**Product**
Hot-swap fan tray for a 1U network switch: a plug-in drawer that cools the switch from its service side. Technicians change it with the switch running, while a second tray cools on.

**Cooling and power**
- Carries off 120 W, blowing out of the service side, with an air rise of 15 K at most against 50 Pa
- If one motor fails: 25 K at most until the swap
- 12 V, 20 W at most; runs continuously, indoors, dry, 0 to 45 °C

**Handling**
- No tools, no loose parts
- Grip with 18 mm of finger room; survives a 150 N jerk; carries the tray level in one hand
- Installed, stands out 15 mm at most from the panel
- 550 g at most
- Enters the bay when offered 2 mm high or low
- Upside down, or at a bay of the other air direction, stops within 15 mm

**Safety and radio noise**
- A 12 mm test finger can't reach moving parts through front or rear
- No opening in the outside face passes a 5 mm ball
- No unbonded gap over 15 mm between tray and bay

**Fits the switch** (from bay floor and centreline)
- Bay 101.5 wide, 41.65 high, 120 mm deep; groove in the left wall, 10 wide, 1.8 deep, centred 20 up
- Panel threads M3: 57.2 left, 31.2 up; 57.2 right, 10.2 up
- Host connector: 2 x 4 contacts, pitch 2.54, 3 A each, centred 30.9 up, mating face 99 behind the panel; 4 mm guide sockets 26.4 apart. It may sit 0.6 mm off sideways or in height.

**Business**
- 20,000 a year
- Factory cost €30 at most, complete

---

**What the bay and the heat ask for**

Taking 120 W away at 15 K needs, in air of 45 °C, 120 / (1.11 × 1005 × 15) = 7.2 litres of air a second, about 15 CFM. A motor failure mustn't end the cooling, so there have to be at least two fans.

The bay is 41.65 mm high, so a 40 mm frame is the largest standard axial fan that fits. Three abreast need 120 mm and the bay has 101.5. Two leave 12 mm between their frames, which I use for the wiring. One long fan with two rotors in line would fit too, but a stopped rotor then blocks the only air path.

I take two 40 x 40 x 28 fans, 24 CFM free and 9 W each. Flaps against backflow through a stopped fan would add moving parts and resistance. I estimate the rise with one fan stopped at about 25 K, just what is allowed, so leaving them out stays open: a test must confirm it, and if the rise is higher, flaps must go in.

**A tray with no roof over the fans**

A 1 mm floor and a 40 mm fan make 41 mm. A 1 mm roof would make 42, more than the bay. So the chassis is a floor with two walls, and the bay's own roof closes the space above the fans. A short cover spans only the front room, where no fan stands.

From the front, the order is honeycomb faceplate, covered room, fan bracket, fans, and a rear bridge with finger guard and connector. Nearly 50 mm between bracket and honeycomb lets two round jets spread over 21 columns of vents. The walls end 108 mm behind the panel.

**Sheet steel, and what the cost decides**

A die-cast body with a 1.5 mm floor would leave 0.15 mm over the fans, and it would still need threads cut. Folded galvanised steel shields, conducts at its surface and needs no finish in dry air. At 20,000 a year, progressive dies pay.

All five large pieces use 1 mm coil. They weigh about 290 g of an estimated 460 g; at 1.5 mm they would add some 145 g and break the 550 g limit.

Sixteen M2.5 screws hold the pieces together. Their threads are drawn and tapped in the sheet, which saves sixteen pressed-in nuts a tray. The heads lie 0.15 mm under the sliding faces.

**Vents that stop fingers and radio noise**

Hexagons of 4.5 mm across flats at 5.5 pitch leave 1 mm webs, as thick as the sheet, which a punch can still cut cleanly. The 111 vents open about 1,930 mm². The two fans' rings, between 38 mm bore and 20 mm hub, have 1,640. The posts and the parts that clamp them hide some of the field.

The rear guard has slots 9 mm high, which stop a 12 mm finger.

Against the bay's roof I use sprung metal leaves. A foam gasket would be dragged and sheared at every swap. Five stainless springs of three leaves stand 1 mm proud and also press the floor down on the bay. Powder coating covers only the faceplate's front and lips; its back stays bare zinc, so that the rim bonds to the panel.

**A handle that disappears**

A fixed U needs 18 mm of finger room plus a 5 mm rod, 23 mm against 15 allowed. A pull tab can't carry the tray level. So a rod handle folds down between two posts 8 mm high. Raised, its bar leaves 22.3 mm to the face.

Level carrying needs a catch. The tray's 4.5 N acts about 53 mm behind the pivot, 240 N mm. In each hollow post a spring pushes a hardened roller against the square end of the handle's leg with 67 N. The flat of that end has a radius of 2 mm, so two legs hold 2 × 67 × 2 = 268 N mm. The same rollers hold the handle down when folded.

A 150 N jerk bends the 5 mm bar by at most 150 × 41.5 / 4 = 1,560 N mm, or 127 MPa in mild steel. Each post then pulls on the faceplate with 75 N, and honeycomb is a poor beam: a 1 x 1 mm web has a section modulus of 0.17 mm³. So a 2.5 mm steel stay behind each post carries the pull to the faceplate's folded edges, at about 112 MPa.

**Finding the bay, and refusing the wrong one**

The walls' noses taper 4 mm over the last 7, top and bottom, and two turned-up skis lift the floor by 3.4 mm over the sill.

The panel's threads swap places on a half turn, so the screws can't tell up from down. A key lanced out of the left wall does: 9 mm wide at its root and 1.5 proud, 20 mm up. Where no groove meets it, it stops the tray after 10 mm.

Captive thumbscrews in two diagonal ears are bought complete. They reach 5 mm behind the ear when driven and lose no parts.

**A connector that floats**

A connector fixed to the chassis would meet a host 0.6 mm off with its solder joints. Here connector and board move as one. The 4 mm shoulders of two guide pins pass through 5.6 mm holes in the rear bridge, and the board's tail has the same play round a shoulder screw: 0.8 mm each way. The pins' collars pass the mating force to the bridge.

The board's stem is 10 mm wide and lies between the fan frames, with 1 mm each side. Power is 18 W / 12 V = 1.5 A, or 0.75 A on each of two contacts.

The sense contact sits 1.5 mm further back than the power contacts, so on withdrawal it parts first, and the switch can turn the fans off.

**Other processes and bought parts**

- Contact springs: punched from hard strip. Catch springs: coiled from wire.
- Handle: bent rod, chromed.
- Posts: turned from 10 mm bar.
- Stays: blanked.
- Board: etched FR4, fan headers and connector soldered into its holes.
- Bought: fans, thumbscrews, connector, fan headers and plugs, guide pins, rollers, pivot pins, standoff, screws, washers and nuts.

**Order of assembly**

1. Clinch the board's standoff into the floor.
2. Screw the fans to the bracket, lower it in and screw it to walls and floor.
3. Join board, connector and rear bridge, plug in the fans and slide the group in from behind. Drive the board's screw, then the bridge's.
4. Fit thumbscrews, posts, handle, stays and springs to the faceplate.
5. Slide the faceplate in, lay the cover on and screw both.

**Check against the brief**

- 120 W at 15 K against 50 Pa, and 25 K with one motor out: to be tested. Free flow is 48 CFM against 15 needed; what is left at 50 Pa plus the tray's own resistance must be read off the fans' curve.
- Power: met, 18 W. Continuous running at 45 °C: to be tested.
- Bay: met, 101 x 41.4, 108 mm deep. Panel threads: met, 57.2 out, 31.2 and 10.2 up. Connector position: met, 30.9 up and 99 behind the panel.
- Projection: met, 11 mm at the knobs.
- Mass: met by estimate, 460 g.
- No tools, no loose parts: met. Finger room: met, 22.3 mm.
- 150 N: bar and stays hold, 127 and 112 MPa against a yield of 235; the faceplate's folded edges are to be tested.
- Level carrying: to be tested. The margin is about a tenth before friction. Jolts and the springs' tolerance can use it up, so a stronger catch spring must be worked out.
- Offered 2 mm high or low: met. Wrong bay or upside down: met, 10 mm.
- Test finger: met, 4.5 mm in front and 9 behind. 5 mm ball: met.
- 15 mm gaps: met at the roof, 11.3 mm between springs. Floor and sides rely on flat zinc contact and are to be tested. The walls have 0.25 mm of play a side, so there only the rim can bond; if it fails, the sides need springs too.
- Host 0.6 mm off: met in height, 0.8. Sideways: to be tested. A tray that lies 0.25 off centre needs 0.85, so the guide pins must nudge it over by 0.05, and it has 0.5 free on that side. With the connector at the wrong end of its float, their points arrive 0.85 + 0.8 = 1.65 off; 4 mm pins with 0.6 mm tips find their sockets up to (4 - 0.6) / 2 = 1.7. That leaves 0.05 for tolerances; these must be added up, and the tips made finer if they come to more.
- €30: not costed; quotes for 20,000 a year must show it. One gauge of coil, threads made in the die and powder coating on one piece only serve it.

Trade-offs I accept:

- The noses lead in height only; sideways the hand must find 0.25 mm a side.
- Lifting the folded handle takes about 268 / 19.8 = 14 N at the bar.

Still open before release:

- Each fan hangs on two screws. I estimate the mount's first resonance only about a tenth above running speed; that needs a test, and a stiffer mount if the two meet.
- A very fast pull can part the power contacts before the fans are switched off. I have to ask the buyer how fast the switch reacts; if 1.5 mm is too short, the sense contact must sit further back.

design.py (build123d, millimetres) builds the pieces and their assembly, and ends with product, the parts list, where each made piece names the folder of its shop programs. Its other words: bodies: what moves as one, the first standing still; joins: how the copies of a body hold; joints: a tree, each at 0 in the pose drawn; holds_by: the pair that keeps a setting, or hand, or load; flexible: thin and springy; stops: copies that meet at the end of a range; followers: pushed along until they touch; springs: their two ends; cables: drawn only; order: each copy with the way it comes from, and how far; show: about six seconds of the product at work; hosted: borne by the machine named in part_of; part_of: the larger machine; yearly: how many are made in a year; spec: the ratings, loads, sizes and flows of such a product; tools: tool points with their payload.

FILE: design.py
"""Hot-swap fan tray for a 1U network switch: two 40 mm fans behind a honeycomb faceplate."""
import math

from build123d import *


# Body; it leaves 0.25 in a 1U box of 43.65 with skins of 1
WIDTH, HEIGHT, DEPTH = 101, 41.4, 109
T, BEND_R, TIGHT_R = 1, 1, 0.8  # sheet and inside radius; tight where a hole lies close
INNER = WIDTH / 2 - T  # inside face of a wall
FIT = 0.15  # play a side between pieces that nest
NEST = INNER - FIT  # outside face of a flange that is screwed to a wall
RELIEF, SEAM, CORNER_R = 1, 0.2, 0.8
FLANGE_END = 4  # from a screw's centre to the edge of its flange
M3, M3_CLEAR = 3, 3.2
FLUSH_D, FLUSH_PITCH, FLUSH_L, FLUSH_HEAD, FLUSH_CLEAR, SINK_D = 2.5, 0.45, 5, 4, 2.9, 4.3  # M2.5 screws, sunk under the sliding faces
COLLAR_D, COLLAR_H = FLUSH_D + T, 0.9  # their collars, drawn and tapped in the die
CLINCH_HOLE = 4.2  # takes a self-clinching M3 standoff
NOSE_L, NOSE_DROP = 7, 4  # lead-in of each wall
FLOOR_END, SKI_X, SKI_W, SKI_L, SKI_ANGLE = 99, 30, 34, 8, 25  # lead-in of the floor
KEY_Y, KEY_Z, KEY_L, KEY_W, KEY_H = 97, 20, 9, 4, 1.5  # on the left wall, at a height that stands for the air direction

# Faceplate
FACE_WIDTH, LIP = 104, 3
EAR_SPAN, EAR_HEIGHT, EAR_R = 125, 20.4, 1.2
HEX_FLATS, HEX_PITCH, HEX_R, HEX_TOP, HEX_COLUMNS, HEX_ROWS = 4.5, 5.5, 0.5, 35.7, 21, 6
POST_CELLS = {(3, 2), (4, 2), (4, 3), (5, 1), (5, 2)}  # column from the middle and row, left solid under each post
SILL_CELL, SILL = (4, 1), 1.1  # the vent over each post is shorter where the post hides it
LABEL_COLUMNS = 5  # lowest row left solid for the label
JOGGLE_Y, JOGGLE_ANGLE, RAMP, FLOOR_Y, FINGER_W = 3.65, 32, 1.65, 5.6, 9.5  # both lips step inward and run on as decks
DECK, LOW_DECK = 23, 16  # depth of the decks under the cover and on the floor
TAB_Y, TAB_Z, DECK_SCREW_X = DECK - FLANGE_END, 34, 25  # their screws
MARK_L, MARK_W, MARK_DEPTH = 5, 0.4, 0.2  # label corners
FACE_MARK, BRIDGE_MARK = (-49.3, 5.5), (-25, 93.5)

# Cover and EMI springs
COVER_Y = 5.4  # behind the lip's step, so the springs' windows are open to the front
COVER_END = 40
COVER_SCREW_Y = 33
NOTCH_Y, NOTCH_W, TONGUE_W, TONGUE_L, TONGUE_DIP = 23.7, 10, 7, 13.5, 6  # the dip in degrees
SPRINGS, SPRING_PITCH = 5, 20.5
WINDOW_L, WINDOW_END, WINDOW_CORNER_D = 9.8, 10.5, 1.2
LEAVES, LEAF_W, LEAF_GAP, CROWN_R = 3, 2.9, 0.25, 1.5
SPRING_W = LEAVES * (LEAF_W + LEAF_GAP) - LEAF_GAP
KNEE_Y, RISE, FALL = 10.2, 2.7, 1.7  # both ramps of a leaf lie at 45 degrees; its tip sinks behind the lip's step
STRIP, KNEE_R, LEAF_ROOT = 0.15, 0.6, TAB_Y - FLANGE_END
CLIP_Y, CLIP_H, JAW_L, JAW_RISE, FLARE = 21, 1.8, 4.5, 0.65, (1, 0.6)  # the spine's clip, in a notch of the deck
DECK_TOP = HEIGHT - T - SEAM  # the springs' spines lie between deck and cover

# Fans 40 x 28, holes on a 32 square
FAN, FAN_DEPTH, FAN_HOLES, FAN_HOLE_D, FAN_BORE = 40, 28, 32, 3.5, 38
FAN_X, FAN_Y, FAN_Z = 26, 50.5, T + FAN / 2
HUB_D, BLADES, SHAFT_D = 20, 5, 3

# Fan bracket and rear bridge
LIP_END, LIP_GAP, GAP_FLOOR, OPENING_H, HORN_L = 46.3, 9, 34.5, 32, 5
FOOT_W = 22  # feet under the air openings
SIDE_LOW, SIDE_HIGH, SIDE_SCREWS = 3.5, 39, (11, 31)  # side flanges
BRACKET_SCREW_Y = COVER_END + SEAM + FLANGE_END
BRIDGE_Y, GUARD_Y, BRIDGE_W = 81.5, 97.5, 94.6
BRIDGE_SCREW_Y = 90
GUARD_SLOT_H, GUARD_BAR, GUARD_KEEP, GUARD_TO = 9, 2.5, 17.8, 45  # finger guard

# Folding handle
ROD_D, HANDLE_SPAN, HANDLE_DROP, HANDLE_R, HANDLE_TAIL, ROD_CHAMFER = 5, 41.5, 19.8, 7, 2.5, 0.5
POST_D, POST_L, POST_BORE, POST_FLOOR, POST_SLOT, POST_Z, POST_CHAMFER = 10, 8, 7, 1.5, 5.4, 23.9, 0.3
PIVOT, PIN_D, PIN_CLEAR = 5, 2, 2.2  # spring pin ISO 8752
SLOT_FLOOR = PIVOT - ROD_D / 2 - 0.05
STUD_D, STUD_PITCH, STUD_L, STUD_CLEAR, STUD_CHAMFER = 8, 0.75, 22.5, 8.2, 0.5  # hollow, M8 x 0.75
WASHER_T, LOCK_T = 0.5, 0.8
STAY_T, STAY_W, STAY_EYE, STAY_R = 2.5, 4, 14, 1.5  # stay behind each post
# A sprung roller in each post bears on the leg's flank or on its square end, and so holds the handle down or straight out
ROLLER, DETENT_BORE, DETENT_LIFT = 5.5, 5.6, 0.75
COIL_D, COIL_WIRE, COILS, COIL_FITTED, COIL_FREE = 5.3, 1.05, 12, 18, 23  # 67 N as fitted
ROLLER_BACK = PIVOT - ROD_D / 2 - ROLLER
COIL_SEAT = ROLLER_BACK - COIL_FITTED
SOCKET_POINT = 118  # the socket's drilled floor leads the roller into its bore
SOCKET_SLOPE = 1 / math.tan(math.radians(SOCKET_POINT / 2))

# Captive thumbscrews, M3 x 0.5 into the switch
THUMB_X, THUMB_RISE, THUMB_TRAVEL = 57.2, 21, 5
KNOB_D, KNOB_L, KNOB_TOP, KNURLS = 7.4, 8, 15, 24
FERRULE_D, FERRULE_L, FERRULE_HOLE, FERRULE_GRIP = 5.6, 8.5, 4.8, 0.09  # the knurled shank is oversize by the grip

# Host connector and its board: they float as one, on the shoulders of two guide pins and of the board's screw
FLOAT, END_PLAY, SHOULDER_D = 0.8, 0.2, 4
FLOAT_HOLE = SHOULDER_D + 2 * FLOAT
GUIDE_X, GUIDE_L, GUIDE_TAPER, GUIDE_TIP, GUIDE_THREAD = 13.2, 11, 4, 0.6, 4.5
STANDOFF_Y, STANDOFF_L = 66, 24
BOARD_Z, BOARD_T, BOARD_Y, STEM_W = STANDOFF_L + WASHER_T + FLOAT, 1.6, 60.5, 10
HEAD_Y, HEAD_W, BOARD_END = 79.5, 34, 96
BOARD_TOP = BOARD_Z + BOARD_T
PITCH, CONTACT, CONTACT_Y, CONTACT_HOLE = 2.54, 0.64, 81.5, 1  # 2 x 4 right-angle header
HOUSING_Y, HOUSING_W, HOUSING_L, HOUSING_H = 86, 15.2, 14, 8
ROW_Z, PLUG_Z = (HOUSING_H - PITCH) / 2, BOARD_TOP + HOUSING_H / 2
LUG_Y, LUG_T, PEG_D, PEG_Y = GUARD_Y - T - END_PLAY, 5.5, 3, 92.6  # the housing's lugs and board locks
HEADER_X, HEADER_Y, HEADER_PITCH, HEADER_HOLE = 2.5, 75.5, 2, 0.8  # four-way fan headers under the stem
HEADER_L, HEADER_W, HEADER_H, PLUG_TOP, BARB_Z = 9.9, 4.5, 6, 8, 4
FOLD_Y, FOLD_Z, FOLD_R = FAN_Y + 5, 30, 3  # the slack of the fans' leads

SIDES = (-1, 1)
UP, DOWN = (Align.CENTER, Align.CENTER, Align.MIN), (Align.CENTER, Align.CENTER, Align.MAX)
CONTACT_XS = [(i - 1.5) * PITCH for i in range(4)]
HEADER_YS = [(i - 1.5) * HEADER_PITCH for i in range(4)]
THUMBS = [(s * THUMB_X, HEIGHT / 2 - s * THUMB_RISE / 2) for s in SIDES]
POSTS = [(s * HANDLE_SPAN / 2, POST_Z) for s in SIDES]
FAN_SCREWS = [(s * FAN_X + k * FAN_HOLES / 2, FAN_Z - k * FAN_HOLES / 2) for s in SIDES for k in SIDES]  # on a diagonal
# Each flush screw: the piece that it holds, its place on the outside of the chassis, pointing inward, and the depth of its collar's root
WALL_FIXINGS = [("Faceplate", TAB_Y, TAB_Z, 3 * T + 2 * FIT), ("Cover", COVER_SCREW_Y, TAB_Z, 2 * T + FIT),
                *[(piece, y, z, 2 * T + FIT) for piece, y in (("Fan bracket", BRACKET_SCREW_Y), ("Rear bridge", BRIDGE_SCREW_Y)) for z in SIDE_SCREWS]]
FLOOR_FIXINGS = [("Faceplate", DECK_SCREW_X, LOW_DECK - FLANGE_END), ("Fan bracket", FAN_X, BRACKET_SCREW_Y)]
FIXINGS = [*[(piece, Location((s * WIDTH / 2, y, z), (0, -s * 90, 0)), root) for s in SIDES for piece, y, z, root in WALL_FIXINGS],
           *[(piece, Location((s * x, y, 0)), 2 * T) for s in SIDES for piece, x, y in FLOOR_FIXINGS]]
SINKS = [at * Rot(180, 0, 0) for _, at, _ in FIXINGS]


def across(y):
    """The plane at depth y, with x to the right and z up; it faces the front."""
    return Plane.XZ.offset(-y)


def folded(*corners, r=BEND_R, t=T):
    """Section of a sheet that lies to the left of a line through these corners; r is one inside radius, or one for each bend."""
    radii = r if isinstance(r, tuple) else [r] * (len(corners) - 2)
    points = [Vector(c) for c in corners]
    ways = [(b - a).normalized() for a, b in zip(points, points[1:])]
    with BuildSketch() as section:
        with BuildLine():
            start = points[0]
            for corner, before, after, radius in zip(points[1:], ways, ways[1:], radii):
                setback = (radius + t * (before.cross(after).Z > 0)) * math.tan(math.acos(before.dot(after)) / 2)
                Line(start, corner - before * setback)
                start = TangentArc(corner - before * setback, corner + after * setback, tangent=before) @ 1
            Line(start, points[-1])
            offset(amount=t, side=Side.LEFT)
        make_face()
    return section.sketch


def patch(x0, x1, y0, y1, r=0):
    """A rectangle between these edges, with corners of radius r."""
    with BuildSketch() as face:
        with Locations((x0, y0)):
            Rectangle(x1 - x0, y1 - y0, align=Align.MIN)
        if r:
            fillet(face.vertices(), r)
    return face.sketch


def free_corners(part, axis, level):
    """The corners of the blank that lie at one level along an axis: 0 is the first level, -1 the last."""
    return part.edges().group_by(axis)[level].filter_by(lambda edge: math.isclose(edge.length, T))


def tapped_collars(holder):
    """Draws this piece's collars for the flush screws."""
    with Locations([at * Pos(0, 0, root) for piece, at, root in FIXINGS if piece == holder]):
        Cylinder(COLLAR_D / 2, COLLAR_H, align=UP)
        Hole(FLUSH_D / 2, T)


def honeycomb():
    """Column, row and place of each vent in the faceplate."""
    half = HEX_COLUMNS // 2
    return [(c, r, (c * HEX_PITCH * math.cos(math.pi / 6), HEX_TOP - (r + c % 2 / 2) * HEX_PITCH))
            for c in range(-half, half + 1) for r in range(HEX_ROWS)
            if (abs(c), r) not in POST_CELLS and not (r == HEX_ROWS - 1 and c + half < LABEL_COLUMNS)]


def make_chassis():
    half, edge = WIDTH / 2, BEND_R + 1.5 * T
    with BuildPart() as chassis:
        with BuildSketch(across(T)):
            add(folded((-half, HEIGHT), (-half, 0), (half, 0), (half, HEIGHT)))
        extrude(amount=T - DEPTH)
        with BuildSketch(Plane.YZ):  # room for the faceplate's lips, and the walls' noses
            add(patch(0, FLOOR_Y, 0, edge))
            add(patch(0, COVER_Y, HEIGHT - edge, HEIGHT))
            add(patch(FLOOR_END, DEPTH, 0, edge))
            Polygon((DEPTH - NOSE_L, edge), (DEPTH, edge), (DEPTH, edge + NOSE_DROP), align=None)
            Polygon((DEPTH - NOSE_L, HEIGHT), (DEPTH, HEIGHT - NOSE_DROP), (DEPTH, HEIGHT), align=None)
        extrude(amount=half, both=True, mode=Mode.SUBTRACT)
        fillet(free_corners(chassis, Axis.Y, 0) + free_corners(chassis, Axis.Y, -1) + free_corners(chassis, Axis.Z, -1), CORNER_R)
        with Locations([(s * SKI_X, FLOOR_END, 0) for s in SIDES]):
            add(floor_ski())
        with Locations(Plane((-half, KEY_Y, KEY_Z), x_dir=(0, 0, 1), z_dir=(-1, 0, 0))):
            Box(KEY_L, KEY_W, T, align=DOWN, mode=Mode.SUBTRACT)
            add(wall_key())
        with Locations(SINKS):
            CounterSinkHole(FLUSH_CLEAR / 2, SINK_D / 2, T, 90)
        with Locations((0, STANDOFF_Y, T)):
            Hole(CLINCH_HOLE / 2, T)
    return chassis.part


def floor_ski():
    """Turned up, it lifts the floor over the bay's sill."""
    with BuildPart() as ski:
        with BuildSketch(Plane.YZ):
            add(folded((0, 0), (T, 0), Vector(T, 0) + Vector(SKI_L, 0).rotate(Axis.Z, SKI_ANGLE)))
        extrude(amount=SKI_W / 2, both=True)
        fillet(ski.edges().filter_by(lambda edge: math.isclose(edge.length, T)).group_by(Axis.Y)[-1], SKI_L / 2)
    return ski.part


def wall_key():
    """A strap lanced out of the wall. Upside down, or at a bay that blows the other way, its cut edge stops the tray at the mouth."""
    with BuildPart() as key:
        with BuildSketch(Plane.XZ):
            Trapezoid(KEY_L, KEY_H, 45, align=(Align.CENTER, Align.MIN))
            Rectangle(KEY_L, T, align=(Align.CENTER, Align.MAX))
            with Locations((0, -T)):
                Trapezoid(KEY_L, KEY_H, 45, align=(Align.CENTER, Align.MIN), mode=Mode.SUBTRACT)
        extrude(amount=KEY_W / 2, both=True)
    return key.part


def make_faceplate():
    half, edge, tab_x, run = WIDTH / 2, BEND_R + 1.5 * T, NEST - T - FIT, 1 / math.tan(math.radians(JOGGLE_ANGLE))
    ramp = Vector(JOGGLE_Y, HEIGHT) + Vector(RAMP, 0).rotate(Axis.Z, -JOGGLE_ANGLE)
    with BuildPart() as plate:
        with BuildSketch(Plane.YZ):
            add(folded(ramp, (JOGGLE_Y, HEIGHT), (0, HEIGHT), (0, 0), (LIP, 0)))
        extrude(amount=half, both=True)
        with BuildSketch(across(0)):  # rim and ears, which seat on the switch's panel
            add(patch(-FACE_WIDTH / 2, FACE_WIDTH / 2, edge, HEIGHT - edge))
            add(patch(-EAR_SPAN / 2, -half - RELIEF, HEIGHT - EAR_HEIGHT, HEIGHT))
            add(patch(half + RELIEF, EAR_SPAN / 2, 0, EAR_HEIGHT))
            fillet([v for v in vertices() if abs(v.X) > FACE_WIDTH / 2 + T], EAR_R)
            fillet([v for v in vertices() if abs(v.X) == FACE_WIDTH / 2], CORNER_R)
        extrude(amount=-T)
        with BuildSketch(Plane.YZ):  # the lower deck laps the floor
            add(folded((LIP, 0), (JOGGLE_Y, 0), (JOGGLE_Y + T * run, T), (LOW_DECK, T)))
        extrude(amount=tab_x, both=True)
        # The upper deck: four fingers between the springs, and a bar with a tab for each wall
        with BuildSketch(*[Plane.YZ.offset(at.position.X) for at in GridLocations(SPRING_PITCH, 0, SPRINGS - 1, 1)]):
            add(folded((LEAF_ROOT, DECK_TOP), (JOGGLE_Y + (HEIGHT - DECK_TOP) * run, DECK_TOP), ramp))
        extrude(amount=FINGER_W / 2, both=True)
        with BuildSketch(across(DECK)):
            add(folded((tab_x, TAB_Z - FLANGE_END), (tab_x, DECK_TOP), (-tab_x, DECK_TOP), (-tab_x, TAB_Z - FLANGE_END)))
        extrude(amount=DECK - LEAF_ROOT)
        with BuildSketch(Plane.XY.offset(DECK_TOP)), Locations((0, DECK)), GridLocations(SPRING_PITCH, 0, SPRINGS, 1):
            RectangleRounded(SPRING_W + 2 * SEAM, 2 * (DECK - CLIP_Y), T / 2)
        extrude(amount=-T, mode=Mode.SUBTRACT)
        corners = plate.edges().filter_by(lambda edge: math.isclose(edge.length, T))
        fillet([e for e in corners if math.isclose(e.center().Y, LOW_DECK) or math.isclose(e.center().Z, TAB_Z - FLANGE_END)], CORNER_R)
        tapped_collars("Faceplate")
        with Locations(across(0)):
            with Locations(POSTS):
                Hole(STUD_CLEAR / 2, T)
            with Locations(THUMBS):
                Hole(FERRULE_HOLE / 2, T)
            with Locations([at for c, r, at in honeycomb() if (abs(c), r) != SILL_CELL]):
                add(vent_cell(), mode=Mode.SUBTRACT)
            with Locations([at for c, r, at in honeycomb() if (abs(c), r) == SILL_CELL]):
                add(vent_cell(SILL), mode=Mode.SUBTRACT)
        with BuildSketch(across(0)), Locations(FACE_MARK):
            Rectangle(MARK_W, MARK_L)
        extrude(amount=-MARK_DEPTH, mode=Mode.SUBTRACT)
    return plate.part


def vent_cell(sill=0):
    with BuildPart() as cell:
        with BuildSketch():
            RegularPolygon(HEX_FLATS / 2, 6, major_radius=False)
            add(patch(-HEX_FLATS, HEX_FLATS, sill - HEX_FLATS / 2, HEX_FLATS), mode=Mode.INTERSECT)
            fillet(vertices(), HEX_R)
        extrude(amount=-T)
    return cell.part


def make_post_stay():
    """A flat strip under the post's nut; it takes the handle's pull past the honeycomb to the faceplate's lips"""
    edge = BEND_R + T + SEAM / 2
    with BuildPart() as stay:
        with BuildSketch():
            add(patch(-STAY_W / 2, STAY_W / 2, edge - POST_Z, HEIGHT - edge - POST_Z))
            Circle(STAY_EYE / 2)
            fillet([v for v in vertices() if math.isclose(abs(v.X), STAY_W / 2)], STAY_R)
        extrude(amount=STAY_T)
        Hole(STUD_CLEAR / 2)
    return stay.part


def make_cover():
    skirt, root, dip = TAB_Z - FLANGE_END, NOTCH_Y + T, math.radians(TONGUE_DIP)
    with BuildPart() as cover:
        with BuildSketch(across(COVER_Y)):
            add(folded((NEST, skirt), (NEST, HEIGHT), (-NEST, HEIGHT), (-NEST, skirt), r=TIGHT_R))
        extrude(amount=COVER_Y - COVER_END)
        with BuildSketch(Plane.XY.offset(HEIGHT)):
            add(patch(-NOTCH_W / 2, NOTCH_W / 2, NOTCH_Y, COVER_END))
            with GridLocations(SPRING_PITCH, 0, SPRINGS, 1):
                Rectangle(WINDOW_L, 2 * WINDOW_END)
                with Locations((0, WINDOW_END - WINDOW_CORNER_D / 2)), GridLocations(WINDOW_L, 0, 2, 1):
                    Circle(WINDOW_CORNER_D / 2)
        extrude(amount=-T, mode=Mode.SUBTRACT)
        with BuildSketch(Plane.YZ):
            add(folded((root + TONGUE_L * math.cos(dip), HEIGHT - TONGUE_L * math.sin(dip)), (root, HEIGHT), (NOTCH_Y, HEIGHT)))
        extrude(amount=TONGUE_W / 2, both=True)
        fillet(free_corners(cover, Axis.Z, 0), CORNER_R)
        tapped_collars("Cover")
        with Locations([Location((s * NEST, TAB_Y, TAB_Z), (0, 90, 0)) for s in SIDES]):
            Hole(M3_CLEAR / 2, T)
    return cover.part


def make_emi_spring():
    """Three leaves on one spine that clips round the deck; z = 0 is the top of the spine. The tips stay inside the window, where nothing can catch them."""
    back = CLIP_Y + KNEE_R + STRIP
    jaw = Vector(back - JAW_L, JAW_RISE - CLIP_H)
    with BuildPart() as spring:
        with BuildSketch(Plane.YZ):
            add(folded(jaw - Vector(FLARE), jaw, (back, -CLIP_H), (back, 0), (KNEE_Y, 0), (KNEE_Y - RISE, RISE), (KNEE_Y - RISE - FALL, RISE - FALL),
                       r=(KNEE_R,) * 4 + (CROWN_R,), t=STRIP))
        extrude(amount=SPRING_W / 2, both=True)
        with GridLocations(LEAF_W + LEAF_GAP, 0, LEAVES - 1, 1):
            Box(LEAF_GAP, 2 * LEAF_ROOT, 2 * RISE, mode=Mode.SUBTRACT)
    return spring.part


def side_flanges(y, front):
    """A wall across the tray at depth y, with both ends folded forward."""
    with BuildPart() as wall:
        with BuildSketch(Plane.XY.offset(SIDE_LOW)):
            add(folded((NEST, front), (NEST, y), (-NEST, y), (-NEST, front)))
        extrude(amount=SIDE_HIGH - SIDE_LOW)
    return wall.part


def make_fan_bracket():
    front = COVER_END + SEAM
    with BuildPart() as bracket:
        add(side_flanges(FAN_Y, front))
        with BuildSketch(Plane.YZ.offset(-NEST), Plane.YZ.offset(NEST - T)):  # horns beside the lips
            add(patch(front, front + HORN_L, SIDE_HIGH, HEIGHT))
        extrude(amount=T)
        with BuildSketch(Plane.YZ):  # lips, flush with the cover
            add(folded((FAN_Y, SIDE_HIGH), (FAN_Y, HEIGHT), (front, HEIGHT), r=TIGHT_R))
        extrude(amount=LIP_END, both=True)
        with BuildSketch(across(FAN_Y)):  # skirt under the lower screws
            add(patch(-LIP_END, LIP_END, T + SEAM, SIDE_LOW))
            with GridLocations(2 * FAN_X, 0, 2, 1):
                Rectangle(FOOT_W + 2 * RELIEF, 2 * SIDE_LOW, mode=Mode.SUBTRACT)
        extrude(amount=T)
        with BuildSketch(*[Plane.YZ.offset(s * FAN_X) for s in SIDES]):  # feet, screwed to the floor
            add(folded((front, T), (FAN_Y, T), (FAN_Y, SIDE_LOW)))
        extrude(amount=FOOT_W / 2, both=True)
        with BuildSketch(across(FAN_Y)):
            with Locations([(s * FAN_X, FAN_Z) for s in SIDES]):
                add(air_opening())
            add(patch(-LIP_GAP / 2, LIP_GAP / 2, GAP_FLOOR, HEIGHT + T, 0.5))
        extrude(amount=FAN_Y - front, mode=Mode.SUBTRACT)
        fillet(free_corners(bracket, Axis.Y, 0), CORNER_R)
        with Locations(across(FAN_Y)), Locations([(s * FAN_X, FAN_Z) for s in SIDES]), GridLocations(FAN_HOLES, FAN_HOLES, 2, 2):
            Hole(M3_CLEAR / 2, T)
        tapped_collars("Fan bracket")
    return bracket.part


def air_opening():
    with BuildSketch() as opening:
        Rectangle(FAN_BORE, OPENING_H)
        Rectangle(FAN_BORE, FAN_BORE, rotation=45, mode=Mode.INTERSECT)
        fillet(opening.vertices(), 2)
    return opening.sketch

def make_rear_bridge():
    front = BRIDGE_SCREW_Y - FLANGE_END
    with BuildPart() as bridge:
        add(side_flanges(GUARD_Y, front))
        with BuildSketch(Plane.YZ):  # a channel, its foot on the floor: it bears the connector's thrust
            add(folded((front, T), (GUARD_Y, T), (GUARD_Y, HEIGHT), (BRIDGE_Y, HEIGHT)))
        extrude(amount=BRIDGE_W / 2, both=True)
        fillet(free_corners(bridge, Axis.Y, 0) + free_corners(bridge, Axis.Y, 1), CORNER_R)
        with BuildSketch(across(GUARD_Y)):  # guard slots, and the holes in which the connector floats
            for row in (-1, 0, 1):
                low = FAN_Z + row * (GUARD_SLOT_H + GUARD_BAR) - GUARD_SLOT_H / 2
                add(patch(GUARD_KEEP, GUARD_TO, low, low + GUARD_SLOT_H, 1))
                if row < 1:
                    add(patch(GUARD_BAR / 2, GUARD_KEEP - GUARD_BAR, low, low + GUARD_SLOT_H - (row + 1) * GUARD_BAR, 1))
            with Locations((GUIDE_X, PLUG_Z)):
                Circle(FLOAT_HOLE / 2)
            mirror(about=Plane.YZ)
            with Locations((0, PLUG_Z)):
                RectangleRounded(HOUSING_W + 2 * FLOAT + SEAM, HOUSING_H + 2 * FLOAT + SEAM, 0.5)
        extrude(amount=T, mode=Mode.SUBTRACT)
        tapped_collars("Rear bridge")
        with BuildSketch(Plane.XY.offset(HEIGHT)), Locations(BRIDGE_MARK):
            Rectangle(MARK_L, MARK_W, align=(Align.MIN, Align.MAX))
            Rectangle(MARK_W, MARK_L, align=(Align.MIN, Align.MAX))
        extrude(amount=-MARK_DEPTH, mode=Mode.SUBTRACT)
    return bridge.part


def make_handle():
    """Hangs from its pivot, the x axis."""
    x = HANDLE_SPAN / 2
    with BuildPart() as handle:
        with BuildLine(Plane.XZ):
            FilletPolyline((-x, HANDLE_TAIL), (-x, -HANDLE_DROP), (x, -HANDLE_DROP), (x, HANDLE_TAIL), radius=HANDLE_R)
        with BuildSketch(Plane.XY.offset(HANDLE_TAIL)), Locations((-x, 0)):
            Circle(ROD_D / 2)
        sweep()
        chamfer(handle.edges().group_by(Axis.Z)[-1], ROD_CHAMFER)
        Cylinder(PIN_CLEAR / 2, HANDLE_SPAN + 2 * ROD_D, rotation=(0, 90, 0), mode=Mode.SUBTRACT)
    return handle.part


def make_handle_post():
    """Stands on z = 0 with its stud below, which houses the detent; the slot opens toward -y."""
    with BuildPart() as post:
        with BuildSketch(Plane.XZ):
            with BuildLine():
                Polyline((0, -STUD_L), (STUD_D / 2 - STUD_CHAMFER, -STUD_L), (STUD_D / 2, STUD_CHAMFER - STUD_L), (STUD_D / 2, 0),
                         (POST_D / 2, 0), (POST_D / 2, POST_L - POST_CHAMFER), (POST_D / 2 - POST_CHAMFER, POST_L),
                         (POST_BORE / 2, POST_L), (POST_BORE / 2, POST_FLOOR),
                         (DETENT_BORE / 2, POST_FLOOR - SOCKET_SLOPE * (POST_BORE - DETENT_BORE) / 2),
                         (DETENT_BORE / 2, COIL_SEAT), (0, COIL_SEAT), close=True)
            make_face()
        revolve(axis=Axis.Z)
        with Locations((0, -POST_D / 2, SLOT_FLOOR)):
            Box(POST_SLOT, POST_D, POST_L, align=UP, mode=Mode.SUBTRACT)
        with Locations((0, 0, PIVOT)):
            Cylinder(PIN_D / 2, POST_D, rotation=(0, 90, 0), mode=Mode.SUBTRACT)
    return post.part


def make_detent_spring():
    return make_ring(COIL_D, COIL_D - 2 * COIL_WIRE, COIL_FITTED)


def make_board():
    with BuildPart() as board:
        with BuildSketch() as outline:
            add(patch(-STEM_W / 2, STEM_W / 2, BOARD_Y, HEAD_Y))
            add(patch(-HEAD_W / 2, HEAD_W / 2, HEAD_Y, BOARD_END))
            fillet(outline.vertices(), 1)
        extrude(amount=BOARD_T)
        with Locations((0, STANDOFF_Y)):
            Hole(FLOAT_HOLE / 2)
        with Locations([(s * GUIDE_X, PEG_Y) for s in SIDES]):
            Hole(PEG_D / 2)
        with Locations([(x, CONTACT_Y + row * PITCH) for x in CONTACT_XS for row in (0, 1)]):
            Hole(CONTACT_HOLE / 2)
        with Locations([(s * HEADER_X, HEADER_Y + y) for s in SIDES for y in HEADER_YS]):
            Hole(HEADER_HOLE / 2)
    return board.part


# Bought parts

def make_fan_frame():
    """Air leaves through the struts at z = 0."""
    with BuildPart() as frame:
        with BuildSketch():
            Circle(FAN / 2 + 1)
            Rectangle(FAN, FAN, mode=Mode.INTERSECT)
            with GridLocations(FAN_HOLES, FAN_HOLES, 2, 2):
                Circle((FAN - FAN_HOLES) / 2 - 0.1)
        extrude(amount=FAN_DEPTH)
        with BuildSketch(Plane.XY, Plane.XY.offset(FAN_DEPTH - 3)):
            RectangleRounded(FAN, FAN, 3.5)
        extrude(amount=3)
        Hole(FAN_BORE / 2)
        with GridLocations(FAN_HOLES, FAN_HOLES, 2, 2):
            Hole(FAN_HOLE_D / 2)
        with PolarLocations(FAN_BORE / 4, 4, 45):
            Box(FAN_BORE / 2 + 1, 1.5, 4, align=UP)
        Cylinder(HUB_D / 2, 7, align=UP)
        Cylinder(4, 20, align=UP)
        with Locations((0, 0, 2)):
            Cylinder(SHAFT_D / 2 + 0.02, 20, align=UP, mode=Mode.SUBTRACT)
    return frame.part


def make_fan_rotor():
    with BuildPart() as rotor:
        with Locations((0, 0, 8)):
            Cylinder(HUB_D / 2, FAN_DEPTH - 9, align=UP)
        fillet(rotor.edges().sort_by(Axis.Z)[-1], 2)
        blade = Solid.extrude_linear_with_rotation((Pos(0, 0, 9) * patch(HUB_D / 2 - 1, FAN_BORE / 2 - 0.6, -0.9, 0.9)).face(), (0, 0, 9), (0, 0, 15), 60)
        with PolarLocations(0, BLADES):
            add(blade)
        Cylinder(HUB_D / 2 - 2, 20, align=UP, mode=Mode.SUBTRACT)
        with Locations((0, 0, 3)):
            Cylinder(SHAFT_D / 2, 18, align=UP)
    return rotor.part


def make_ferrule():
    with BuildPart() as ferrule:
        Cylinder(FERRULE_D / 2, FERRULE_L, align=UP)
        with Locations((0, 0, -T)):
            Cylinder((FERRULE_HOLE + FERRULE_GRIP) / 2, T, align=UP)
        Hole(M3 / 2 + 0.05)
    return ferrule.part


def make_thumbscrew():
    """Retracted; z = 0 is the face of the ear."""
    with BuildPart() as screw:
        with BuildSketch(Plane.XY.offset(KNOB_TOP)):
            Circle(KNOB_D / 2)
        extrude(amount=-KNOB_L)
        chamfer(screw.edges().filter_by(GeomType.CIRCLE), 0.4)
        with Locations((0, 0, KNOB_TOP - KNOB_L)), PolarLocations(KNOB_D / 2, KNURLS):
            Box(0.45, 0.45, KNOB_L, rotation=(0, 0, 45), align=UP, mode=Mode.SUBTRACT)
        Cylinder(FERRULE_D / 2 + 0.1, FERRULE_L + THUMB_TRAVEL, align=UP, mode=Mode.SUBTRACT)
        with Locations((0, 0, -T)):
            Cylinder(M3 / 2, KNOB_TOP, align=UP)
        with BuildSketch(Plane.XY.offset(KNOB_TOP)):  # seam round the screw's head
            Circle(2.5)
            Circle(2.2, mode=Mode.SUBTRACT)
        extrude(amount=-0.4, mode=Mode.SUBTRACT)
        add(cross_recess(3.8, 2).moved(Pos(0, 0, KNOB_TOP)), mode=Mode.SUBTRACT)
    return screw.part


def cross_recess(d, depth):
    with BuildPart() as recess:
        Cone(d / 6, d / 2, depth, align=DOWN)
        with BuildSketch():
            Rectangle(d, d / 4)
            Rectangle(d / 4, d)
        extrude(amount=-depth, mode=Mode.INTERSECT)
    return recess.part


def make_screw(length):
    """M3 pan head, ISO 7045."""
    with BuildPart() as screw:
        Cylinder(2.8, 2.4, align=UP)
        fillet(screw.edges().sort_by(Axis.Z)[-1], 1.3)
        with Locations((0, 0, -length)):
            Cylinder(M3 / 2, length, align=UP)
        add(cross_recess(3, 1.6).moved(Pos(0, 0, 2.4)), mode=Mode.SUBTRACT)
    return screw.part


def make_flush_screw():
    """M2.5 with a small countersunk head."""
    with BuildPart() as screw:
        Cone(FLUSH_D / 2, FLUSH_HEAD / 2, (FLUSH_HEAD - FLUSH_D) / 2, align=DOWN)
        Cylinder(FLUSH_D / 2, FLUSH_L, align=DOWN)
        add(cross_recess(2.3, 1.1), mode=Mode.SUBTRACT)
    return screw.part


def make_ring(outside, inside, height):
    """Standoff, spring pin, washer or the envelope of a coil."""
    with BuildPart() as ring:
        Cylinder(outside / 2, height, align=UP)
        Hole(inside / 2)
    return ring.part


def make_nut(d, flats, hexagon, height):
    """ISO 4035, or ISO 10511 with its insert's collar above the hexagon."""
    with BuildPart() as nut:
        with BuildSketch():
            RegularPolygon(flats / 2, 6, major_radius=False)
        extrude(amount=hexagon)
        Cylinder(flats / 2 - 0.15, height, align=UP)
        Hole(d / 2)
    return nut.part


def make_roller():
    with BuildPart() as roller:
        Cylinder(ROLLER / 2, ROLLER, align=UP)
        chamfer(roller.edges().filter_by(GeomType.CIRCLE), 0.2)
    return roller.part


def make_board_screw():
    """Shoulder screw; z = 0 is the seat of its shoulder."""
    shoulder = BOARD_T + 2 * FLOAT
    with BuildPart() as screw:
        Cylinder(M3 / 2, 5, align=DOWN)
        Cylinder(SHOULDER_D / 2, shoulder, align=UP)
        with Locations((0, 0, shoulder)):
            Cylinder(3.5, 2, align=UP)
        fillet(screw.edges().sort_by(Axis.Z)[-1], 1.3)
        add(cross_recess(3, 1.6).moved(Pos(0, 0, shoulder + 2)), mode=Mode.SUBTRACT)
    return screw.part


def make_guide_pin():
    """Screws into a lug of the connector up to its shoulder, at z = 0; the collar bears on the guard, and the point finds the switch's socket."""
    with BuildPart() as pin:
        Cylinder(M3 / 2, GUIDE_THREAD, align=DOWN)
        Cylinder(SHOULDER_D / 2, GUIDE_L, align=UP)
        flank = pin.faces().filter_by(GeomType.CYLINDER).sort_by(Axis.Z)[-1]
        chamfer(pin.edges().sort_by(Axis.Z)[-1], GUIDE_TAPER, (SHOULDER_D - GUIDE_TIP) / 2, reference=flank)
        with Locations((0, 0, T + END_PLAY)):
            Cylinder(4.2, 0.8, align=UP)
        with BuildSketch(Plane.XY.offset(T + END_PLAY)):
            RegularPolygon(5.5 / 2, 6, major_radius=False)
        extrude(amount=2.5)
    return pin.part


def make_connector():
    """Shrouded housing with two threaded lugs and two board locks; its back is at y = 0 and its mouth has a lead-in."""
    with BuildPart() as housing:
        Box(HOUSING_W, HOUSING_L, HOUSING_H, align=(Align.CENTER, Align.MIN, Align.MIN))
        with BuildSketch(across(LUG_Y - HOUSING_Y)), Locations((0, HOUSING_H / 2)):
            RectangleRounded(HEAD_W, HOUSING_H, 2)
            with GridLocations(2 * GUIDE_X, 0, 2, 1):
                Circle(M3 / 2, mode=Mode.SUBTRACT)
        extrude(amount=LUG_T)
        with Locations([(s * GUIDE_X, PEG_Y - HOUSING_Y) for s in SIDES]):
            Cylinder(PEG_D / 2 - 0.02, BOARD_T, align=DOWN)
            with Locations((0, 0, -BOARD_T)):
                Cone(PEG_D / 2 - 0.3, PEG_D / 2 + 0.3, 1.5, align=DOWN)
            Box(PEG_D + 1, 1, 2 * BOARD_T, align=DOWN, mode=Mode.SUBTRACT)
        with BuildSketch(across(HOUSING_L)), Locations((0, HOUSING_H / 2)):
            Rectangle(HOUSING_W - 2.6, HOUSING_H - 2.6)
        extrude(amount=HOUSING_L - 4, mode=Mode.SUBTRACT)
        chamfer(housing.faces().sort_by(Axis.Y)[-1].inner_wires()[0].edges(), 1)
        with BuildSketch(across(0)), Locations((0, ROW_Z + PITCH / 2)):
            Rectangle(4 * PITCH, 2 * PITCH)
        extrude(amount=-1, mode=Mode.SUBTRACT)
        with BuildSketch(across(0)), Locations((0, ROW_Z + PITCH / 2)), GridLocations(PITCH, PITCH, 4, 2):
            Rectangle(CONTACT - 0.04, CONTACT)  # the pins are pressed in
        extrude(amount=-HOUSING_L, mode=Mode.SUBTRACT)
    return housing.part


def make_contact(row, setback):
    """Right-angle pin of the lower (0) or upper (1) row, its tip set back from the mouth."""
    y, z = CONTACT_Y - HOUSING_Y + (1 - row) * PITCH - CONTACT / 2, ROW_Z + row * PITCH + CONTACT / 2
    with BuildPart() as contact:
        with BuildSketch(Plane.YZ):
            add(folded((HOUSING_L - setback, z), (y, z), (y, -BOARD_T - 1), r=0.5, t=CONTACT))
        extrude(amount=CONTACT / 2, both=True)
    return contact.part


def make_fan_header():
    with BuildPart() as header:
        Box(HEADER_W, HEADER_L, HEADER_H, align=UP)
        with Locations((0, 0, 1.5)):
            Box(HEADER_W - 1, HEADER_L - 1, HEADER_H, align=UP, mode=Mode.SUBTRACT)
        with Locations((0, 0, BARB_Z)):  # windows for the plug's barbs
            Box(HEADER_W, 3, 1.4, align=DOWN, mode=Mode.SUBTRACT)
        with Locations([(0, y, -BOARD_T - 1) for y in HEADER_YS]):
            Cylinder(0.3, BOARD_T + 1, align=UP)
    return header.part


def make_fan_plug():
    with BuildPart() as plug:
        with Locations((0, 0, 1.5)):
            Box(HEADER_W - 1.1, HEADER_L - 1.1, HEADER_H, align=UP)
        with BuildSketch(Plane.XZ), Locations((0, BARB_Z - 0.7)):
            Trapezoid(HEADER_W - 0.2, 1.2, 69, rotation=180)
        extrude(amount=1.2, both=True)
        with Locations((0, 0, HEADER_H + 0.5)):
            Box(HEADER_W, HEADER_L, PLUG_TOP - HEADER_H - 0.5, align=UP)
    return plug.part


if __name__ == "__main__":
    FORWARD, REARWARD = (90, 0, 0), (-90, 0, 0)
    spring, post, stay, pin = make_emi_spring(), make_handle_post(), make_post_stay(), make_ring(PIN_D, 1.2, POST_D)
    lock_washer, post_nut, ferrule, thumbscrew = make_ring(15, 8.4, LOCK_T), make_nut(STUD_D, 13, 4, 4), make_ferrule(), make_thumbscrew()
    frame, rotor, fan_screw, fan_nut = make_fan_frame(), make_fan_rotor(), make_screw(35), make_nut(M3, 5.5, 2.4, 4)
    washer, flush_screw, roller, coil = make_ring(7, M3_CLEAR, WASHER_T), make_flush_screw(), make_roller(), make_detent_spring()
    guide_pin, header, plug = make_guide_pin(), make_fan_header(), make_fan_plug()
    ground, power, signal = make_contact(0, 2), make_contact(0, 3), make_contact(1, 3)
    posts = [Location((x, 0, z), FORWARD) for x, z in POSTS]
    fans = [Location((s * FAN_X, FAN_Y, FAN_Z), REARWARD) for s in SIDES]
    thumbs = [Location((x, 0, z), FORWARD) for x, z in THUMBS]
    contacts = [Location((x, HOUSING_Y, BOARD_TOP)) for x in CONTACT_XS]
    headers = [Location((s * HEADER_X, HEADER_Y, BOARD_Z), (0, 180, 0)) for s in SIDES]
    assembly = Compound(children=[
        Location() * make_chassis(),  # Chassis-1
        Location() * make_faceplate(),  # Faceplate-1
        Location() * make_cover(),  # Cover-1
        Location() * make_fan_bracket(),  # Fan bracket-1
        Location() * make_rear_bridge(),  # Rear bridge-1
        *[Location((at.position.X, 0, DECK_TOP + STRIP)) * spring for at in GridLocations(SPRING_PITCH, 0, SPRINGS, 1)],  # EMI spring
        Location((0, -PIVOT, POST_Z)) * make_handle(),  # Handle-1
        *[at * post for at in posts],  # Handle post
        *[at * Pos(0, 0, ROLLER_BACK) * roller for at in posts],  # Detent roller
        *[at * Pos(0, 0, COIL_SEAT) * coil for at in posts],  # Detent spring
        *[Location((x - POST_D / 2, -PIVOT, z), (0, 90, 0)) * pin for x, z in POSTS],  # Pivot pin
        *[at * Pos(0, 0, -T - STAY_T) * stay for at in posts],  # Post stay
        *[Location((x, T + STAY_T, z), REARWARD) * lock_washer for x, z in POSTS],  # Lock washer
        *[Location((x, T + STAY_T + LOCK_T, z), REARWARD) * post_nut for x, z in POSTS],  # Post nut
        *[at * ferrule for at in thumbs],  # Ferrule
        *[at * thumbscrew for at in thumbs],  # Thumbscrew
        *[at * frame for at in fans],  # Fan frame
        *[at * rotor for at in fans],  # Fan rotor
        *[Location((x, FAN_Y - T, z), FORWARD) * fan_screw for x, z in FAN_SCREWS],  # Fan screw
        *[Location((x, FAN_Y + FAN_DEPTH, z), REARWARD) * washer for x, z in FAN_SCREWS],  # Fan washer
        *[Location((x, FAN_Y + FAN_DEPTH + WASHER_T, z), REARWARD) * fan_nut for x, z in FAN_SCREWS],  # Fan nut
        *[at * Pos(0, 0, (FLUSH_HEAD - SINK_D) / 2) * flush_screw for at in SINKS],  # Flush screw
        Location((0, STANDOFF_Y, 0)) * make_ring(CLINCH_HOLE, M3, STANDOFF_L),  # Standoff-1
        Location((0, 0, BOARD_Z)) * make_board(),  # Interface board-1
        Location((0, STANDOFF_Y, STANDOFF_L)) * washer,  # Board washer-1
        Location((0, STANDOFF_Y, STANDOFF_L + WASHER_T)) * make_board_screw(),  # Board screw-1
        Location((0, HOUSING_Y, BOARD_TOP)) * make_connector(),  # Host connector-1
        *[Location((s * GUIDE_X, LUG_Y, PLUG_Z), REARWARD) * guide_pin for s in SIDES],  # Guide pin
        *[at * ground for at in contacts[::3]],  # Ground contact
        *[at * power for at in contacts[1:3]],  # Power contact
        *[at * signal for at in (contacts[0], contacts[1], contacts[3])],  # Signal contact
        contacts[2] * make_contact(1, 4.5),  # Sense contact-1
        *[at * header for at in headers],  # Fan header
        *[at * plug for at in headers],  # Fan plug
    ])


def copies(name, count):
    return [f"{name}-{i + 1}" for i in range(count)]


def screw_in(*holders):
    """The steps that drive these pieces' flush screws: through the left wall, the right wall and the floor."""
    steps = [{"put": [f"Flush screw-{i + 1}" for i, (piece, _, _) in enumerate(FIXINGS) if piece in holders and SINKS[i].z_axis.direction == Vector(way)],
              "from": way, "travel": 10} for way in ([-1, 0, 0], [1, 0, 0], [0, 0, -1])]
    return [step for step in steps if step["put"]]


def fan_leads():
    """Ground, 12 V, tachometer and PWM from each fan to its plug, long enough to be plugged in while the board is still behind the tray.
    The slack is folded between the two frames, where board and standoff keep it from the inlets."""
    return [{"d": 0.9, "finish": f"{colour} plastic", "through": [
        ["tray", [s * (FAN_X - FAN / 2), FOLD_Y - FOLD_R, 13 - k], [-s, 0, 1]],
        *[["tray", [s * (4 - k), FOLD_Y + y * FOLD_R, FOLD_Z + z * FOLD_R], [0, z, -y]] for y, z in ((-1, 0), (0, 1), (1, 0))],
        ["tray", [s * (FAN_X - FAN / 2 - 1.5), STANDOFF_Y, 5 - k], [0, 1, 0]],
        ["tray", [s * HEADER_X, HEADER_Y + y, BOARD_Z - PLUG_TOP], [0, 0, 1]]]}
        for s in SIDES for k, (colour, y) in enumerate(zip(("black", "#6a1418", "#3a2a1a", "#1c2a55"), HEADER_YS))]


ZINC = {"material": "galvanised steel DX51D", "finish": "#858a88 zinc steel"}
FAN_UNIT = {"bought": "fan 40 x 28 12 V 9 W 24 CFM 400 Pa, PWM and tachometer", "finish": "black plastic", "material": "PBT-GF30 V0"}
CAPTIVE = {"bought": "captive panel screw M3, spring-loaded, with knurled clinch ferrule", "finish": "nickel", "material": "steel"}
HOST_PLUG = "blind-mate power and signal plug 12 V 3 A, 2 x 4 pins, pitch 2.54, right angle, with M3 inserts and board locks"
PIN = {"bought": HOST_PLUG, "finish": "gold", "material": "phosphor bronze"}
CONTACTS = copies("Ground contact", 2) + copies("Power contact", 2) + copies("Signal contact", 3) + ["Sense contact-1"]
SWING = 106  # the legs meet the upper rim of the posts

product = {
    "name": "Hot-swap fan tray for a 1U switch",
    "yearly": 20000,
    "part_of": "1U network switch",
    "pieces": {
        "Chassis": {"folder": "chassis", **ZINC},
        "Faceplate": {"folder": "faceplate", "material": "galvanised steel DX51D", "finish": "#323234 paint"},
        "Post stay": {"folder": "post_stay", "material": "mild steel S235", "finish": "#323234 zinc steel"},
        "Cover": {"folder": "cover", **ZINC},
        "Fan bracket": {"folder": "fan_bracket", **ZINC},
        "Rear bridge": {"folder": "rear_bridge", **ZINC},
        "EMI spring": {"folder": "emi_spring", "material": "stainless spring steel 301", "finish": "stainless steel", "flexible": True},  # drawn free: the bay's roof presses it
        "Handle": {"folder": "handle", "material": "mild steel S235", "finish": "chrome"},
        "Handle post": {"folder": "handle_post", "material": "free-cutting steel 11SMnPb30", "finish": "chrome",
                        "threads": [{"male": True, "d": STUD_D, "pitch": STUD_PITCH, "from": [0, 0, -1.5 * STUD_PITCH], "to": [0, 0, -STUD_L]}]},
        "Detent spring": {"folder": "detent_spring", "material": "spring steel", "finish": "blackened steel"},
        "Detent roller": {"bought": "cylindrical roller DIN 5402 5.5 x 5.5, hardened, greased", "finish": "steel", "material": "bearing steel 100Cr6"},
        "Interface board": {"folder": "interface_board", "material": "FR4", "finish": "black plastic"},
        "Pivot pin": {"bought": "spring pin ISO 8752 2 x 10", "finish": "stainless steel", "material": "stainless steel"},
        "Lock washer": {"bought": "toothed lock washer DIN 6798 J 8.4", "finish": "zinc steel", "material": "steel"},
        "Post nut": {"bought": "ISO4035 M8x0.75"},
        "Ferrule": CAPTIVE,
        "Thumbscrew": {**CAPTIVE, "threads": [{"male": True, "d": M3, "pitch": 0.5, "from": [0, 0, THUMB_TRAVEL - T], "to": [0, 0, -T]}]},
        "Fan frame": {**FAN_UNIT, "grams": 33},
        "Fan rotor": {**FAN_UNIT, "grams": 15},
        "Fan screw": {"bought": "ISO7045 M3x35"},
        "Fan washer": {"bought": "ISO7089 M3"},
        "Fan nut": {"bought": "ISO10511 M3"},
        "Board screw": {"bought": "shoulder screw M3 x 5, shoulder 4 x 3.2, cross recess, with locking patch", "finish": "blackened steel", "material": "steel",
                        "threads": [{"male": True, "d": M3, "pitch": 0.5, "from": [0, 0, 0], "to": [0, 0, -5]}]},
        "Board washer": {"bought": "ISO7089 M3"},

        "Flush screw": {"bought": "countersunk screw M2.5 x 5, small head 4 x 0.75, cross recess, with locking patch", "finish": "zinc steel", "material": "steel",
                        "threads": [{"male": True, "d": FLUSH_D, "pitch": FLUSH_PITCH, "from": [0, 0, (FLUSH_D - FLUSH_HEAD) / 2], "to": [0, 0, -FLUSH_L]}]},
        "Standoff": {"bought": f"STANDOFF M3x{STANDOFF_L}"},
        "Host connector": {"bought": HOST_PLUG, "finish": "black plastic", "material": "PBT-GF30 V0",
                           "threads": [{"male": False, "d": M3, "pitch": 0.5, "from": [s * GUIDE_X, LUG_Y - HOUSING_Y, HOUSING_H / 2],
                                        "to": [s * GUIDE_X, LUG_Y - HOUSING_Y - LUG_T, HOUSING_H / 2]} for s in SIDES]},
        "Guide pin": {"bought": "connector guide pin 4 x 11, M3, with float-mount shoulder and locking patch", "finish": "stainless steel", "material": "stainless steel",
                      "threads": [{"male": True, "d": M3, "pitch": 0.5, "from": [0, 0, 0], "to": [0, 0, -GUIDE_THREAD]}]},
        "Ground contact": PIN, "Power contact": PIN, "Signal contact": PIN, "Sense contact": PIN,
        "Fan header": {"bought": "wire-to-board header, 4 ways, pitch 2, 2 A", "finish": "black plastic", "material": "PA6 V0"},
        "Fan plug": {"bought": "crimp plug, 4 ways, pitch 2, 2 A", "finish": "black plastic", "material": "PA6 V0"},
    },
    "bodies": {"tray": ["Chassis-1"], "handle": ["Handle-1"], "left rotor": ["Fan rotor-1"], "right rotor": ["Fan rotor-2"],
               "left screw": ["Thumbscrew-1"], "right screw": ["Thumbscrew-2"], "left detent": ["Detent roller-1"], "right detent": ["Detent roller-2"]},
    # Ferrules and standoff are clinched: the sheet flows into a groove under their knurl
    "joins": [*[[c, "Faceplate-1", "press"] for c in copies("Ferrule", 2)],
              ["Standoff-1", "Chassis-1", "press"], ["Host connector-1", "Interface board-1", "snap"],
              *[[f"Pivot pin-{i}", f"Handle post-{i}", "press"] for i in (1, 2)],  # drawn as fitted; free, the slit pin is 2.3 across
              *[[c, "Host connector-1", "press"] for c in CONTACTS],
              *[[c, "Interface board-1", "solder"] for c in CONTACTS + copies("Fan header", 2)],
              *[[f"Fan plug-{i}", f"Fan header-{i}", "snap"] for i in (1, 2)]],
    "joints": [
        {"name": "handle", "type": "hinge", "on": "tray", "moves": "handle", "at": [0, -PIVOT, POST_Z], "axis": [-1, 0, 0], "range": [0, SWING],
         "holds_by": ["Detent roller-1", "Handle-1"]},
        *[{"name": f"{side} detent", "type": "slide", "on": "tray", "moves": f"{side} detent", "at": [x, 0, z], "axis": [0, 1, 0], "range": [0, DETENT_LIFT]}
          for side, (x, z) in zip(("left", "right"), POSTS)],
        *[{"name": f"{side} fan", "type": "hinge", "on": "tray", "moves": f"{side} rotor", "at": [s * FAN_X, FAN_Y, FAN_Z], "axis": [0, 1, 0]}
          for side, s in zip(("left", "right"), SIDES)],
        # Each screw is pushed against its spring while it is turned into the switch
        *[{"name": f"{side} screw", "type": "screw", "on": "tray", "moves": f"{side} screw", "at": [x, 0, z], "axis": [0, 1, 0], "pitch": 0.5,
           "range": [0, 720 * THUMB_TRAVEL], "hosted": True} for side, (x, z) in zip(("left", "right"), THUMBS)]],
    "stops": [{"joint": "handle", "at": at, "between": ["Handle-1", "Handle post-1"]} for at in (0, SWING)],
    "followers": [{"joint": f"{side} detent", "between": [roller, "Handle-1"], "toward": -1} for side, roller in zip(("left", "right"), copies("Detent roller", 2))],
    "springs": [{"copy": coil, "from": ["tray", [x, -COIL_SEAT, z]], "to": [f"{side} detent", [x, -ROLLER_BACK, z]]}
                for side, coil, (x, z) in zip(("left", "right"), copies("Detent spring", 2), POSTS)],
    "cables": fan_leads(),
    "order": [
        {"put": ["Chassis-1"]},
        {"put": ["Standoff-1"], "from": [0, 0, -1], "travel": 30},
        {"group": "fans", "steps": [
            {"put": ["Fan bracket-1"]},
            *[{"put": [f"Fan frame-{i}", f"Fan rotor-{i}"], "from": [0, 1, 0], "travel": 20} for i in (1, 2)],
            {"put": copies("Fan screw", 4), "from": [0, -1, 0], "travel": 45},
            {"put": copies("Fan washer", 4), "from": [0, 1, 0], "travel": 10},
            {"put": copies("Fan nut", 4), "from": [0, 1, 0], "travel": 10}]},
        {"put": ["@fans"], "from": [0, 0, 1], "travel": 45},
        *screw_in("Fan bracket"),
        {"put": ["Board washer-1"], "from": [0, 0, 1], "travel": 20},
        {"group": "rear", "steps": [
            {"put": ["Rear bridge-1"]},
            {"group": "board", "steps": [
                {"put": ["Interface board-1"]},
                {"put": ["Host connector-1", *CONTACTS], "from": [0, 0, 1], "travel": 10},
                {"put": copies("Fan header", 2), "from": [0, 0, -1], "travel": 10}]},
            {"put": ["@board"], "from": [0, -1, 0], "travel": 25},
            {"put": copies("Guide pin", 2), "from": [0, 1, 0], "travel": 10},
            {"put": copies("Fan plug", 2), "from": [0, 0, -1], "travel": 10}]},
        {"put": ["@rear"], "path": [[0, 0, 5], [0, 50, 0]]},
        {"put": ["Board screw-1"], "from": [0, 0, 1], "travel": 25},
        *screw_in("Rear bridge"),
        {"group": "front", "steps": [
            {"put": ["Faceplate-1"]},
            *[{"put": [f"Ferrule-{i}", f"Thumbscrew-{i}"], "from": [0, -1, 0], "travel": 10} for i in (1, 2)],
            {"group": "grip", "steps": [
                {"put": ["Handle post-1", "Handle post-2"]},
                {"put": copies("Detent spring", 2), "from": [0, -1, 0], "travel": 35},
                {"put": copies("Detent roller", 2), "from": [0, -1, 0], "travel": 15},
                {"put": ["Handle-1"], "from": [0, -1, 0], "travel": 10},
                {"put": ["Pivot pin-1"], "from": [-1, 0, 0], "travel": 12},
                {"put": ["Pivot pin-2"], "from": [1, 0, 0], "travel": 12}]},
            {"put": ["@grip"], "from": [0, -1, 0], "travel": 30},
            *[{"put": copies(name, 2), "from": [0, 1, 0], "travel": 25} for name in ("Post stay", "Lock washer", "Post nut")],
            {"put": copies("EMI spring", SPRINGS), "from": [0, 1, 0], "travel": 20}]},
        {"put": ["@front"], "from": [0, -1, 0], "travel": 25},
        {"put": ["Cover-1"], "from": [0, 0, 1], "travel": 15},
        *screw_in("Faceplate", "Cover")],
    "show": [{"move": {"handle": 90}, "seconds": 1}, {"move": {"handle": 0}, "seconds": 0.8},
             {"move": {"left screw": 720 * THUMB_TRAVEL, "right screw": 720 * THUMB_TRAVEL}, "seconds": 1.5},
             {"move": {"left fan": 2160, "right fan": 2160}, "seconds": 3, "steady": True}],
    "spec": {
        "size": [EAR_SPAN, DEPTH + KNOB_TOP, HEIGHT + 1], "grams": 460, "volts": 12, "watts": 18,
        "mates": [["Fan bracket-1", "fan 40 seat"], ["Fan frame-1", "fan 40"], ["Thumbscrew-1", "M3"]],
        # The right screw must be undone as well as the left
        "swap": {"pull": [0, -1, 0], "grip": "Handle-1", "release": "left screw", "tools": False, "undo": copies("Thumbscrew", 2)},
        "air": {"in": [0, 1, 0], "watts": 120, "rise": 15},
        "floats": {"Host connector-1": FLOAT},
        "amps": {"Power contact-1": 0.75, "Ground contact-1": 0.75},
        "loads": [{"on": "Handle-1", "newtons": 150, "way": [0, -1, 0]}, {"on": "Host connector-1", "newtons": 30, "way": [0, -1, 0]}],
    },
}
